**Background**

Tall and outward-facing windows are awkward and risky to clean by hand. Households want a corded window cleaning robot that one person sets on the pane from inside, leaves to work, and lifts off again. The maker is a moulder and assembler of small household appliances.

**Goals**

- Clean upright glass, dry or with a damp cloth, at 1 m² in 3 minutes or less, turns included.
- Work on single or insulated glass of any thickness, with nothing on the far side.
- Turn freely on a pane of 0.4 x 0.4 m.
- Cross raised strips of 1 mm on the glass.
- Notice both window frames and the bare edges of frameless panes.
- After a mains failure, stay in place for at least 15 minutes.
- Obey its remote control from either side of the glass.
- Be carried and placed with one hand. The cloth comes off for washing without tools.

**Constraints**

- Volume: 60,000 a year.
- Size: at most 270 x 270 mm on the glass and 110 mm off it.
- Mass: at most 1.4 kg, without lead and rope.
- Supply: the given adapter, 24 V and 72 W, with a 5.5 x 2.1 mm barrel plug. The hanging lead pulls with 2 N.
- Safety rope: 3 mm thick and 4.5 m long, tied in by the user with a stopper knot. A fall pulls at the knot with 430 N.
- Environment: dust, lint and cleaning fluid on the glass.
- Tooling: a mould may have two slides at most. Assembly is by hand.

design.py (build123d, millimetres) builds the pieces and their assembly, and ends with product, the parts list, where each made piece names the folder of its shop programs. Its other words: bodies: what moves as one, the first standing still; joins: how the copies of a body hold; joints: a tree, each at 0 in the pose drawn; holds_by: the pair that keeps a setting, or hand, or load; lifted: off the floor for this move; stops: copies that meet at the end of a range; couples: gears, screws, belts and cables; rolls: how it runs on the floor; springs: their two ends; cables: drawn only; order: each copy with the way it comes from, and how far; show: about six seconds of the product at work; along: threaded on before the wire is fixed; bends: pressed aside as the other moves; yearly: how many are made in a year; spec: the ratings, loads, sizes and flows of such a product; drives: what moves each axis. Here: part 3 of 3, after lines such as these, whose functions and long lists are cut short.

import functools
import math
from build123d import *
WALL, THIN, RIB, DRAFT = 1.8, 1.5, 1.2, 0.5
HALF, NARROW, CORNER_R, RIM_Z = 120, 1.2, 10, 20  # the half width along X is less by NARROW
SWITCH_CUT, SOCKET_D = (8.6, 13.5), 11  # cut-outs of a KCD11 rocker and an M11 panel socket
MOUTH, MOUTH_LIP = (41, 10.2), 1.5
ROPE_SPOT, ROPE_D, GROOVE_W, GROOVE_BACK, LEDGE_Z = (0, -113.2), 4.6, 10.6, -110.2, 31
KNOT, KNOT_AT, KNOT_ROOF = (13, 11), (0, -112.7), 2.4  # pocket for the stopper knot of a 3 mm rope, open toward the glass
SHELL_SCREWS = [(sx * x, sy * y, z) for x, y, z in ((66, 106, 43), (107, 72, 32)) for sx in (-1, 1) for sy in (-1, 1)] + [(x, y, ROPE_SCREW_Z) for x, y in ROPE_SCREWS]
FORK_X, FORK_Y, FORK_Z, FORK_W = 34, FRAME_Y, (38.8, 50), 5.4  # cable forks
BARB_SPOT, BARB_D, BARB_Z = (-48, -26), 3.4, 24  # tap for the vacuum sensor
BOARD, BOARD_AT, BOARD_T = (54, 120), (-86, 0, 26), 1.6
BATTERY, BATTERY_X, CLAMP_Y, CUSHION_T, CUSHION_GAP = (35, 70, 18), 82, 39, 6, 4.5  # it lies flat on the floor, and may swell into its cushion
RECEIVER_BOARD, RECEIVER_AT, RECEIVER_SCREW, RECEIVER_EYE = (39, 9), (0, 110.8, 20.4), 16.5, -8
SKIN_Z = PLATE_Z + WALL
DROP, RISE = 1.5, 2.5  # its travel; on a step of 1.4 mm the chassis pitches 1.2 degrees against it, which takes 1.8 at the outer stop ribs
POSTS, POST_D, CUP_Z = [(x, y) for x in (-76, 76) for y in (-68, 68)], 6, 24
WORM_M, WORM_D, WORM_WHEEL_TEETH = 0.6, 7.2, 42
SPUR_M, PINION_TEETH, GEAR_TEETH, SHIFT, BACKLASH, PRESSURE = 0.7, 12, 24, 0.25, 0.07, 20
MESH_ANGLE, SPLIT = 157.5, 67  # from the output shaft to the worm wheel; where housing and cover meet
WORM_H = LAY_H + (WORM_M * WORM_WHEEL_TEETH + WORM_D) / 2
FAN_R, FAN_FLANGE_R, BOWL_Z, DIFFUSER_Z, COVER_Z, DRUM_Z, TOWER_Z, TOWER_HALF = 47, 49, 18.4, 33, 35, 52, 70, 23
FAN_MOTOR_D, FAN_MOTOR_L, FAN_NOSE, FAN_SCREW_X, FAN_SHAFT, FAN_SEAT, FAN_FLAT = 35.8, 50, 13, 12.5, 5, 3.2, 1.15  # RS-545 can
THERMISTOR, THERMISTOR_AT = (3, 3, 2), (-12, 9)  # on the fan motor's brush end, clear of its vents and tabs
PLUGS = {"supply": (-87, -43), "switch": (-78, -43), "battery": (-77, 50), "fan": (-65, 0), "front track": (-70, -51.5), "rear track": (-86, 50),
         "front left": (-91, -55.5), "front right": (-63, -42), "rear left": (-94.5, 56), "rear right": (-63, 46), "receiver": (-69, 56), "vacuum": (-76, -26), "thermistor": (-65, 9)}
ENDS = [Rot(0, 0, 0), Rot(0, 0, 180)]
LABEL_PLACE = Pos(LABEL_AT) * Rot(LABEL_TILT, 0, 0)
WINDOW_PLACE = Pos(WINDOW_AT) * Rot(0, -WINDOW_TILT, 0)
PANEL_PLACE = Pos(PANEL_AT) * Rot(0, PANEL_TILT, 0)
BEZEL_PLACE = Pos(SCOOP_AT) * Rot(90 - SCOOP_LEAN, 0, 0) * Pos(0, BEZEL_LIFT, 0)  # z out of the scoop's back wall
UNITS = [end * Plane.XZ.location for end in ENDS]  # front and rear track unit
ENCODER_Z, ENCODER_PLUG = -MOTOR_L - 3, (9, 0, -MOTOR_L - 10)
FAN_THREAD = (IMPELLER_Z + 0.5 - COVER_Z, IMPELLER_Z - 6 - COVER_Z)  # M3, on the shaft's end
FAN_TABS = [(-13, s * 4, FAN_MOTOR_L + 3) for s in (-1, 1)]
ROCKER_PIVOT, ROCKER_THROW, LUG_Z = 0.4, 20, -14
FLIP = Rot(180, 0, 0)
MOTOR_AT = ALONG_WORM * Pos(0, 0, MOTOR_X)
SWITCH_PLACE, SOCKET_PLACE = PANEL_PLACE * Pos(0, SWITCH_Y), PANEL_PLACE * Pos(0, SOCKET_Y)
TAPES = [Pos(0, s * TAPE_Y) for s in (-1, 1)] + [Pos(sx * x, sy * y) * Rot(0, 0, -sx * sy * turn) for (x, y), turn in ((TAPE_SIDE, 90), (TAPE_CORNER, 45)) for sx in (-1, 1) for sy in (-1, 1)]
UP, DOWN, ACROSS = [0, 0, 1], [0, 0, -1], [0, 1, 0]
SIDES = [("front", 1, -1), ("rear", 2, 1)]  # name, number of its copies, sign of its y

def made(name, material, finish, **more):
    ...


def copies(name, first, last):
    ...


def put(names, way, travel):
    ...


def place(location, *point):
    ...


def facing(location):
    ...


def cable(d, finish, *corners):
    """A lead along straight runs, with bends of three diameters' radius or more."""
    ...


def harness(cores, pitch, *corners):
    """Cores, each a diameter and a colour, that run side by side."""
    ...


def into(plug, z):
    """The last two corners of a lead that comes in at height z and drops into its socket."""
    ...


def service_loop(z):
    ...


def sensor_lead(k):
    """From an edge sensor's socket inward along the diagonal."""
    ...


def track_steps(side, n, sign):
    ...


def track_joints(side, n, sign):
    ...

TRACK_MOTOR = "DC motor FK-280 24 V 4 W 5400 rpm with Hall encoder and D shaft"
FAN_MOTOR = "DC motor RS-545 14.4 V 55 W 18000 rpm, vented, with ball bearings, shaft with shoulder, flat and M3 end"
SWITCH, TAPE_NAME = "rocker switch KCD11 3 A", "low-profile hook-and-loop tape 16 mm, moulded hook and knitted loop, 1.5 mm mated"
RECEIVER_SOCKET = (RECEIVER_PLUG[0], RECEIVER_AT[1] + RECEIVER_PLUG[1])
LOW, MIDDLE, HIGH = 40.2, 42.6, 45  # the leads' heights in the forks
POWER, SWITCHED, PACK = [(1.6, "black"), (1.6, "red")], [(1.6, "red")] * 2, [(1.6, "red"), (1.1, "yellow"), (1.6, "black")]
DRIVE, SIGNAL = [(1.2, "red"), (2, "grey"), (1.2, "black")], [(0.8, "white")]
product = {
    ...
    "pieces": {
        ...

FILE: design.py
        **made("Pad plate", "ABS", "white plastic"), **made("Lip seal", "silicone", "grey rubber"),
        **made("Pad", "fabric", "#e8cf1e fabric"), **made("Pad backing", "foam", "#e8cf1e foam"),  # microfibre on closed-cell EPDM; without the stitching round their edge
        **made("Plate spring", "stainless steel 304", "stainless steel"),
        **made("Track housing", "PC-ABS", "black plastic"), **made("Gear cover", "PC-ABS", "black plastic"), **made("Track lid", "PC-ABS", "black plastic"),
        **made("Track belt", "rubber EPDM", "black rubber"), **made("Drive wheel", "acetal (POM)", "black plastic"), **made("Idler", "acetal (POM)", "black plastic"),
        **made("Wheel flange", "acetal (POM)", "black plastic"), **made("Worm", "brass C360", "brass"), **made("Worm wheel", "PA6", "#e6dfc8 plastic"),
        **made("Output gear", "acetal (POM)", "white plastic"), **made("Output shaft", "stainless steel 303", "stainless steel"),
        **made("Fan bowl", "ABS", "black plastic"), **made("Diffuser", "PA6-GF30", "#55585c plastic"), **made("Fan cover", "ABS", "black plastic"),
        **made("Impeller", "PA6-GF30", "#b9b4a4 plastic"), **made("Impeller shroud", "PA6-GF30", "#b9b4a4 plastic"),
        **made("Inlet gasket", "foam", "dark grey foam"), **made("Duct gasket", "foam", "dark grey foam"), **made("Motor ring", "foam", "dark grey foam"),
        **made("Fan damper", "rubber EPDM", "black rubber"),
        **made("Battery clamp", "ABS", "black plastic"), **made("Battery cushion", "foam", "dark grey foam"),
        **made("Main board", "FR4", "green"), **made("Edge sensor board", "FR4", "black"), **made("Receiver board", "FR4", "black"),
        "Track motor": {"bought": TRACK_MOTOR, "material": "steel", "finish": "zinc steel", "grams": 33},
        "Track rotor": {"bought": TRACK_MOTOR, "material": "steel", "finish": "copper", "grams": 16},
        "Fan motor": {"bought": FAN_MOTOR, "material": "steel", "finish": "zinc steel", "grams": 110,
                      "threads": [{"male": False, "d": 3, "pitch": 0.5, "from": [s * FAN_SCREW_X, 0, 0], "to": [s * FAN_SCREW_X, 0, 5]} for s in (-1, 1)]},
        "Fan rotor": {"bought": FAN_MOTOR, "material": "steel", "finish": "copper", "grams": 55,
                      "threads": [{"male": True, "d": 3, "pitch": 0.5, "from": [0, 0, FAN_THREAD[0]], "to": [0, 0, FAN_THREAD[1]]}]},
        "Battery": {"bought": "lithium polymer pack 4S 14.8 V 650 mAh with protection board and thermistor", "material": "plastic", "finish": "#2a5fb0 plastic", "grams": 68},
        "Thermistor": {"bought": "NTC thermistor 10 kOhm, epoxy coated, 3 x 3 x 2", "material": "plastic", "finish": "black plastic", "grams": 0.05},
        "Switch": {"bought": SWITCH, "material": "PA6", "finish": "black plastic", "grams": 1.5},
        "Rocker": {"bought": SWITCH, "material": "PA6", "finish": "black plastic", "grams": 0.3},
        "DC socket": {"bought": "DC panel socket 5.5 x 2.1, 30 V 5 A", "material": "PA6", "finish": "#38383a plastic", "grams": 3,
                      "threads": [{"male": True, "d": SOCKET_D, "pitch": 0.75, "from": [0, 0, 0], "to": [0, 0, -8]}]},
        "Socket nut": {"bought": "panel nut M11x0.75", "material": "brass", "finish": "nickel", "grams": 0.9,
                       "threads": [{"male": False, "d": SOCKET_D, "pitch": 0.75, "from": [0, 0, 0], "to": [0, 0, -2]}]},
        **{name: {"bought": TAPE_NAME, "material": "fabric", "finish": "white fabric", "grams": 0.25} for name in ("Hook tape", "Loop tape")},
        **{name: {"bought": "sintered bronze bush 5x8x5", "material": "sintered bronze", "finish": "bronze", "grams": 1} for name in ("Inner bush", "Outer bush")},
        **{f"Worm bearing {part}": {"bought": "BEARING 683"} for part in ("inner", "outer")},
        "Belt cord": {"bought": "endless woven polyester band 13 x 0.4 x 215", "material": "fabric", "finish": "#b8b09a fabric", "grams": 1},
        "Worm clip": {"bought": "DIN6799 1.9"}, "Gear pin": {"bought": "ISO2338 3x22"}, "Idler pin": {"bought": "ISO2338 5x32"}, "Motor screw": {"bought": "ISO7045 M3x6"},
        "Worm screw": {"bought": "ISO4026 M2x2.5"}, "Impeller nut": {"bought": "ISO10511 M3"},
        **{f"{use} screw": {"bought": "TAPPING 2.9x9.5"} for use in ("Shell", "Gearbox", "Lid", "Foot", "Guard", "Fan", "Board", "Clamp")},
        **{f"{use} screw": {"bought": "TAPPING 2.2x6.5"} for use in ("Sensor", "Receiver")},
        **{f"{use} screw": {"bought": "washer-head screw for plastics 2.9 x 8", "material": "steel", "finish": "zinc steel", "grams": 0.9,
                            "threads": [{"male": True, "d": 2.9, "pitch": -1.3, "from": [0, 0, 0], "to": [0, 0, -8]}]} for use in ("Post", "Mount")},
    },
    "bodies": {
        "chassis": ["Chassis-1"],
        "plate": ["Pad plate-1", "Pad-1", "Pad backing-1", *copies("Post screw", 1, 4), *copies("Hook tape", 1, len(TAPES)), *copies("Loop tape", 1, len(TAPES))],
        "fan": ["Fan rotor-1", "Impeller-1", "Impeller shroud-1", "Impeller nut-1"],
        "rocker": ["Rocker-1"],
        **{f"{side} {name}": parts for side, n, _ in SIDES for name, parts in (
            ("track", [f"Output shaft-{n}", f"Output gear-{n}", f"Drive wheel-{n}", f"Wheel flange-{2 * n - 1}"]), ("idler", [f"Idler-{n}", f"Wheel flange-{2 * n}"]),
            ("worm wheel", [f"Worm wheel-{n}"]), ("rotor", [f"Track rotor-{n}", f"Worm-{n}", f"Worm screw-{n}", f"Worm bearing inner-{n}", f"Worm clip-{n}"]))},
    },
    "joins": [
        *[[part, "Shell-1", "glue"] for part in ("Grip-1", "Grip-2", "Bezel-1", "Bezel-2", "Badge-1", "Label-1", "Window-1", "Light guide-1")],
        *[[gasket, "Fan cover-1", "glue"] for gasket in copies("Duct gasket", 1, 2)],
        ["Switch-1", "Shell-1", "snap"], ["Lip seal-1", "Chassis-1", "press"], ["Motor ring-1", "Fan cover-1", "glue"], ["Thermistor-1", "Fan motor-1", "glue"], ["Battery cushion-1", "Battery clamp-1", "glue"],
        *[[f"Track belt-{n}", f"Belt cord-{n}", "overmould"] for _, n, _ in SIDES],
        *[[tape_copy, "Pad plate-1", "glue"] for tape_copy in copies("Hook tape", 1, len(TAPES))],
        *[[layer, "Pad backing-1", "sew"] for layer in ("Pad-1", *copies("Loop tape", 1, len(TAPES)))],
        # These presses only have to last the assembly: bushes and pins are shut in by blind seats and the shaft's shoulders,
        # and the gear, which drives through two flats, by their shoulders and the worm wheel's face
        *[[f"{a}-{n}", f"{b}-{n}", "press"] for _, n, _ in SIDES for a, b in (
            ("Inner bush", "Track housing"), ("Outer bush", "Track lid"), ("Gear pin", "Track housing"), ("Idler pin", "Track housing"), ("Output gear", "Output shaft"))],
        # The impeller is centred by a light press, driven by the flat and clamped by its nut
        ["Impeller-1", "Fan rotor-1", "press"],
        # Thread locker
        *[[f"Worm screw-{n}", f"Worm-{n}", "glue"] for _, n, _ in SIDES], *[[screw_copy, "Fan motor-1", "glue"] for screw_copy in copies("Motor screw", 1, 2)],
        # Ultrasonic welds
        ["Impeller shroud-1", "Impeller-1", "weld"],
        *[[f"Wheel flange-{2 * n - k}", f"{wheel}-{n}", "weld"] for _, n, _ in SIDES for k, wheel in ((1, "Drive wheel"), (0, "Idler"))],
    ],
    "joints": [
        *[joint for side in SIDES for joint in track_joints(*side)],
        {"name": "fan", "type": "hinge", "on": "chassis", "moves": "fan", "at": [0, 0, COVER_Z], "axis": UP},
        # The plate reaches its lower stop only when the robot is off the glass, or over a step
        {"name": "plate", "type": "slide", "on": "chassis", "moves": "plate", "at": [0, 0, CUP_Z], "axis": UP, "range": [-DROP, RISE], "lifted": True},
        {"name": "switch", "type": "hinge", "on": "chassis", "moves": "rocker", "at": place(SWITCH_PLACE, 0, 0, ROCKER_PIVOT), "axis": list(SWITCH_PLACE.x_axis.direction),
         "range": [-ROCKER_THROW, 0], "holds_by": ["Rocker-1", "Switch-1"]},
    ],
    "stops": [{"joint": "plate", "at": RISE, "between": ["Pad plate-1", "Chassis-1"]}, {"joint": "plate", "at": -DROP, "between": ["Post screw-1", "Chassis-1"]}],
    "couples": [couple for side, n, sign in SIDES for couple in (
        {"follows": f"{side} idler", "drive": f"{side} track", "between": [f"Idler-{n}", f"Drive wheel-{n}"], "belt": f"Track belt-{n}"},
        {"follows": f"{side} worm wheel", "drive": f"{side} track", "ratio": -GEAR_TEETH / PINION_TEETH, "between": [f"Worm wheel-{n}", f"Output gear-{n}"]},
        {"follows": f"{side} rotor", "drive": f"{side} worm wheel", "ratio": sign * WORM_WHEEL_TEETH, "between": [f"Worm-{n}", f"Worm wheel-{n}"]})],
    # A track motor gives 7 mN m, and 16 at its driver's current limit; the greased worm and spur pair pass 40 % of it.
    # Climbing takes 18.4 N (weight 12, cord 2, pad 11 x 0.4), which is 0.16 N m a track and a friction of 0.38 under its 48 N; with a damp pad (0.9) 24 N, 0.21 N m and 0.5.
    # On the wheelbase those 48 N right the chassis with 1.25 N m, against 0.65 from weight, cord and pad.
    # The fan gives 0.035 bar at its rating (18000 rpm, 14.4 V, 55 W). The vacuum sensor holds it to 0.025 bar (15200 rpm, 11.9 V, 33 W, of which 10 W heat it by about 25 K).
    # On the battery the tracks stand and it holds 0.021 bar (14000 rpm, 10.8 V, 26 W), which an empty pack's 12 V still give: 9.6 Wh last 21 minutes,
    # and 50 N of suction hold 20 N at a friction of 0.4, against 14 N of weight and cord. Its peak is the 5.5 A to which its run-up is limited.
    # The controller cuts the fan after 3 s at that limit, or when the thermistor reads 85 degrees C; the alarm sounds at 75.
    "drives": [*[{"joint": f"{side} track", "by": [f"Track motor-{n}", f"Track rotor-{n}"], "rated": 0.23, "peak": 0.5, "speed": 385} for side, n, _ in SIDES],
               {"joint": "fan", "by": ["Fan motor-1", "Fan rotor-1"], "rated": 0.02, "peak": 0.03, "speed": 108000}],
    "rolls": {"along": [1, 0, 0], "wheels": [[f"{side} {joint}", f"{wheel}-{n}"] for side, n, _ in SIDES for joint, wheel in (("track", "Drive wheel"), ("idler", "Idler"))]},
    "springs": [{"copy": f"Plate spring-{k + 1}", "from": ["plate", [x, y, SKIN_Z]], "to": ["chassis", [x, y, CUP_Z - WALL]]} for k, (x, y) in enumerate(POSTS)],
    "bends": [["Lip seal-1", "Pad plate-1"]],

    # Rails: 24 V 3 A from the adapter through fuse F1, or 14.8 V 2.3 A from the battery through fuse F2; MOSFET Q3 and diode D1 change over. C21 damps the lead as it is plugged in.
    # The rocker switch feeds all but the charger U7 (0.15 A, ends the charge, watches the pack's thermistor), so it stops fan and tracks. A step-down converter gives 3.3 V 0.3 A,
    # and regulator U10 5 V 1 mA for the fan's gate driver U9.
    # Fan motor, 2.8 A and 5.5 A at most: MOSFET Q1 pulses it from either rail (half the time on 24 V, three quarters on the battery) over a shunt, a 10 A plug and two fan wires.
    # Track motors, 0.22 A and 0.5 A at most each, bridges U3 and U4, two wires each; their encoders: a four-core lead each.
    # The adapter gives 1.4 A for the fan, 1 A for both tracks at their limit and 0.2 A for the rest; the controller reads the three shunts and slows the tracks before the sum reaches 3 A.
    # Edge sensors: I2C and an enable line, a five-core lead each. Rear receiver and lamp: a four-core lead. Vacuum sensor U6: the silicone tube. Thermistor: a two-core lead.
    # Leads end in keyed plugs at boards and encoders, and are soldered to switch, socket, fan motor and thermistor; the tube goes over two barbs.
    "cables": [
        *harness(POWER, 2.4, place(SOCKET_PLACE, 0, 0, LUG_Z - 1), (98, -92, 38), (98, -64, 39.4), *service_loop(39.4), (56, -FORK_Y, HIGH), (-42, -FORK_Y, HIGH),
                 (-56, PLUGS["supply"][1], HIGH), *into("supply", HIGH)),
        *harness(SWITCHED, 2.4, place(SWITCH_PLACE, 0, 0, LUG_Z - 0.5), (98, -76, 36), (98, -64, 37), *service_loop(37), (54, -FORK_Y, MIDDLE), (-42, -FORK_Y, MIDDLE),
                 (-56, PLUGS["switch"][1], MIDDLE), *into("switch", MIDDLE)),
        *harness(PACK, 1.7, (BATTERY_X - 10, BATTERY[1] / 2, 28), (BATTERY_X - 10, FORK_Y, 30), (50, FORK_Y, MIDDLE), (-44, FORK_Y, MIDDLE), (-58, PLUGS["battery"][1], MIDDLE), *into("battery", MIDDLE)),
        *[cable(1.7, finish, (x, y, COVER_Z + z), (-TOWER_HALF - 1.3, y, COVER_Z + z), (-TOWER_HALF - 1.3, y, DRUM_Z + 1.6), (PLUGS["fan"][0], y / 2, DRUM_Z + 1.6), (PLUGS["fan"][0], y / 2, BOARD_AT[2] + BOARD_T + 4))
          for (x, y, z), finish in zip(FAN_TABS, ("red rubber", "black rubber"))],
        *harness(SIGNAL * 2, 0.95, (THERMISTOR_AT[0] - THERMISTOR[0] / 2, THERMISTOR_AT[1], COVER_Z + FAN_MOTOR_L + THERMISTOR[2] / 2),
                 (-TOWER_HALF - 1.3, THERMISTOR_AT[1], COVER_Z + FAN_MOTOR_L + THERMISTOR[2] / 2), (-TOWER_HALF - 1.3, THERMISTOR_AT[1], DRUM_Z + 1.6), *into("thermistor", DRUM_Z + 1.6)),
        *harness(DRIVE, 1.7, place(UNITS[0] * MOTOR_AT, *ENCODER_PLUG), (-49, -SPLIT, WORM_H + ENCODER_PLUG[0]), (-58, PLUGS["front track"][1], HIGH + 3), *into("front track", HIGH + 3)),
        *harness(DRIVE, 1.7, place(UNITS[1] * MOTOR_AT, *ENCODER_PLUG), (56, SPLIT, WORM_H + ENCODER_PLUG[0]), (56, FORK_Y, HIGH + 2), (38, FORK_Y, HIGH), (-44, FORK_Y, HIGH),
                 (-58, PLUGS["rear track"][1], HIGH), *into("rear track", HIGH)),
        *harness(SIGNAL * 5, 0.95, *sensor_lead(0), (-88, -78, 40), *into("front left", 40)),
        *harness(SIGNAL * 5, 0.95, *sensor_lead(1), (66, -80, 30), (50, -FORK_Y, LOW), (-42, -FORK_Y, LOW), *into("front right", LOW)),
        *harness(SIGNAL * 5, 0.95, *sensor_lead(2), (-88, 78, 40), *into("rear left", 40)),
        *harness(SIGNAL * 5, 0.95, *sensor_lead(3), (66, 80, 30), (50, FORK_Y, LOW), (-44, FORK_Y, LOW), *into("rear right", LOW)),
        *harness(SIGNAL * 4, 0.95, (*RECEIVER_SOCKET, RECEIVER_AT[2] + 4), (*RECEIVER_SOCKET, 47), (RECEIVER_SOCKET[0], 94, 47), (-58, 84, 45), (PLUGS["receiver"][0], 70, 43), *into("receiver", 42)),
        cable(4, "clear", (*BARB_SPOT, BARB_Z), (*BARB_SPOT, 50.5), (*PLUGS["vacuum"], 50.5), (*PLUGS["vacuum"], 37)),
    ],
    "order": [
        *[step for side in SIDES for step in track_steps(*side)],
        {"group": "impeller", "steps": [{"put": ["Impeller-1"]}, put("Impeller shroud-1", DOWN, 10)]},
        {"group": "fan cover", "steps": [{"put": ["Fan cover-1"]}, put("Motor ring-1", DOWN, 40), *[put(f"Duct gasket-{k + 1}", facing(end * BEZEL_PLACE), 10) for k, end in enumerate(ENDS)]]},
        # With its nut on, and before the bowl closes, the impeller is balanced on its own motor to G6.3 by trimming its ring; the ring is drawn whole
        {"group": "fan", "steps": [{"put": ["Diffuser-1"]}, put(["Fan motor-1", "Fan rotor-1"], UP, 30), put(copies("Motor screw", 1, 2), DOWN, 20),
                                   put("@impeller", DOWN, 20), put("Impeller nut-1", DOWN, 15), put("Fan bowl-1", DOWN, 25), put("@fan cover", UP, 60), put(copies("Fan screw", 1, 4), UP, 40),
                                   put("Thermistor-1", UP, 10)]},
        {"group": "plate", "steps": [{"put": ["Pad plate-1"]}, put(copies("Plate spring", 1, 4), UP, 25)]},
        {"group": "clamp", "steps": [{"put": ["Battery clamp-1"]}, put("Battery cushion-1", DOWN, 10)]},
        {"group": "shell", "steps": [
            {"put": ["Shell-1"]}, put("Grip-1", [1, 0, 0], 30), put("Grip-2", [-1, 0, 0], 30), *[put(f"Bezel-{k + 1}", facing(end * BEZEL_PLACE), 20) for k, end in enumerate(ENDS)],
            put("Light guide-1", DOWN, 30), put("Window-1", facing(WINDOW_PLACE), 10), put(["Switch-1", "Rocker-1"], facing(PANEL_PLACE), 20), put("DC socket-1", facing(PANEL_PLACE), 20),
            put("Socket nut-1", facing(PANEL_PLACE * FLIP), 30)]},
        {"put": ["Chassis-1"]},
        put("Receiver board-1", UP, 20), put(copies("Receiver screw", 1, 2), UP, 20),
        put(["@front track", "@rear track"], UP, 50), put(copies("Foot screw", 1, 8), UP, 30),
        put(["Inlet gasket-1", *copies("Fan damper", 1, 4)], UP, 40), put("@fan", UP, 50), put(copies("Fan damper", 5, 8), UP, 40), put(copies("Mount screw", 1, 4), UP, 40),
        put(copies("Edge sensor board", 1, 4), UP, 20), put(copies("Sensor screw", 1, 4), UP, 20),
        put("Lip seal-1", DOWN, 15), put("@plate", DOWN, 30), put(copies("Post screw", 1, 4), UP, 20),
        put("Main board-1", UP, 30), put(copies("Board screw", 1, 4), UP, 25),
        put("Battery-1", UP, 30), put("@clamp", UP, 20), put(copies("Clamp screw", 1, 2), UP, 20),
        put("@shell", UP, 80), put(copies("Shell screw", 1, len(SHELL_SCREWS)), DOWN, 55),
        put(["Track guard-1", "Receiver guard-1"], DOWN, 15), put(copies("Guard screw", 1, 4), DOWN, 20),
        put("Badge-1", UP, 10), put("Label-1", facing(LABEL_PLACE), 10),
        # Cloth, backing and loop tapes are sewn together beforehand, and peel off the hook tapes as one
        *[put([f"Hook tape-{k + 1}", f"Loop tape-{k + 1}"], DOWN, 10) for k in range(len(TAPES))], put("Pad backing-1", DOWN, 10), put("Pad-1", DOWN, 10),
    ],
    "show": [{"move": {"switch": -ROCKER_THROW}, "seconds": 0.4}, {"light": True, "move": {"fan": 1440, "plate": 1}, "seconds": 0.8}, {"move": {"fan": 2880, "plate": 0}, "seconds": 0.5, "steady": True},
             {"move": {"roll": 260, "fan": 9360}, "seconds": 2.2, "steady": True}, {"move": {"roll": 0, "fan": 15840}, "seconds": 2.2, "steady": True}],
    "spec": {"size": [240, 240, 100], "grams": 1200, "volts": 24, "watts": 72,
             # The fan sucks: the room under the chassis lies 0.02 to 0.035 bar below the outside air
             "flows": [{"of": "air", "bar": 0.03, "in": [0, 20, 12], "out": place(end * BEZEL_PLACE, 0, MOUTH_LIP + MOUTH[1] / 2, -3), "bore": 3} for end in ENDS],
             # A fall of the rope's 4.5 m pulls at its knot with about 430 N, by estimate; the rope itself breaks at 1470 N.
             # The robot then hangs rope side up, so the rope bends over the shell's ledge and pulls it along -Y as well. The user ties the rope in
             "loads": [*[{"joint": f"{side} track", "newton_metres": 0.21} for side, _, _ in SIDES],
                       {"on": "Chassis-1", "newtons": 430, "way": UP, "at": [ROPE_SPOT[0] + 3, ROPE_SPOT[1], RIM_Z - KNOT_ROOF]},
                       {"on": "Shell-1", "newtons": 430, "way": [0, -1, 0], "at": [ROPE_SPOT[0], ROPE_SPOT[1] - ROPE_D / 2, LEDGE_Z - 1]}]},
}
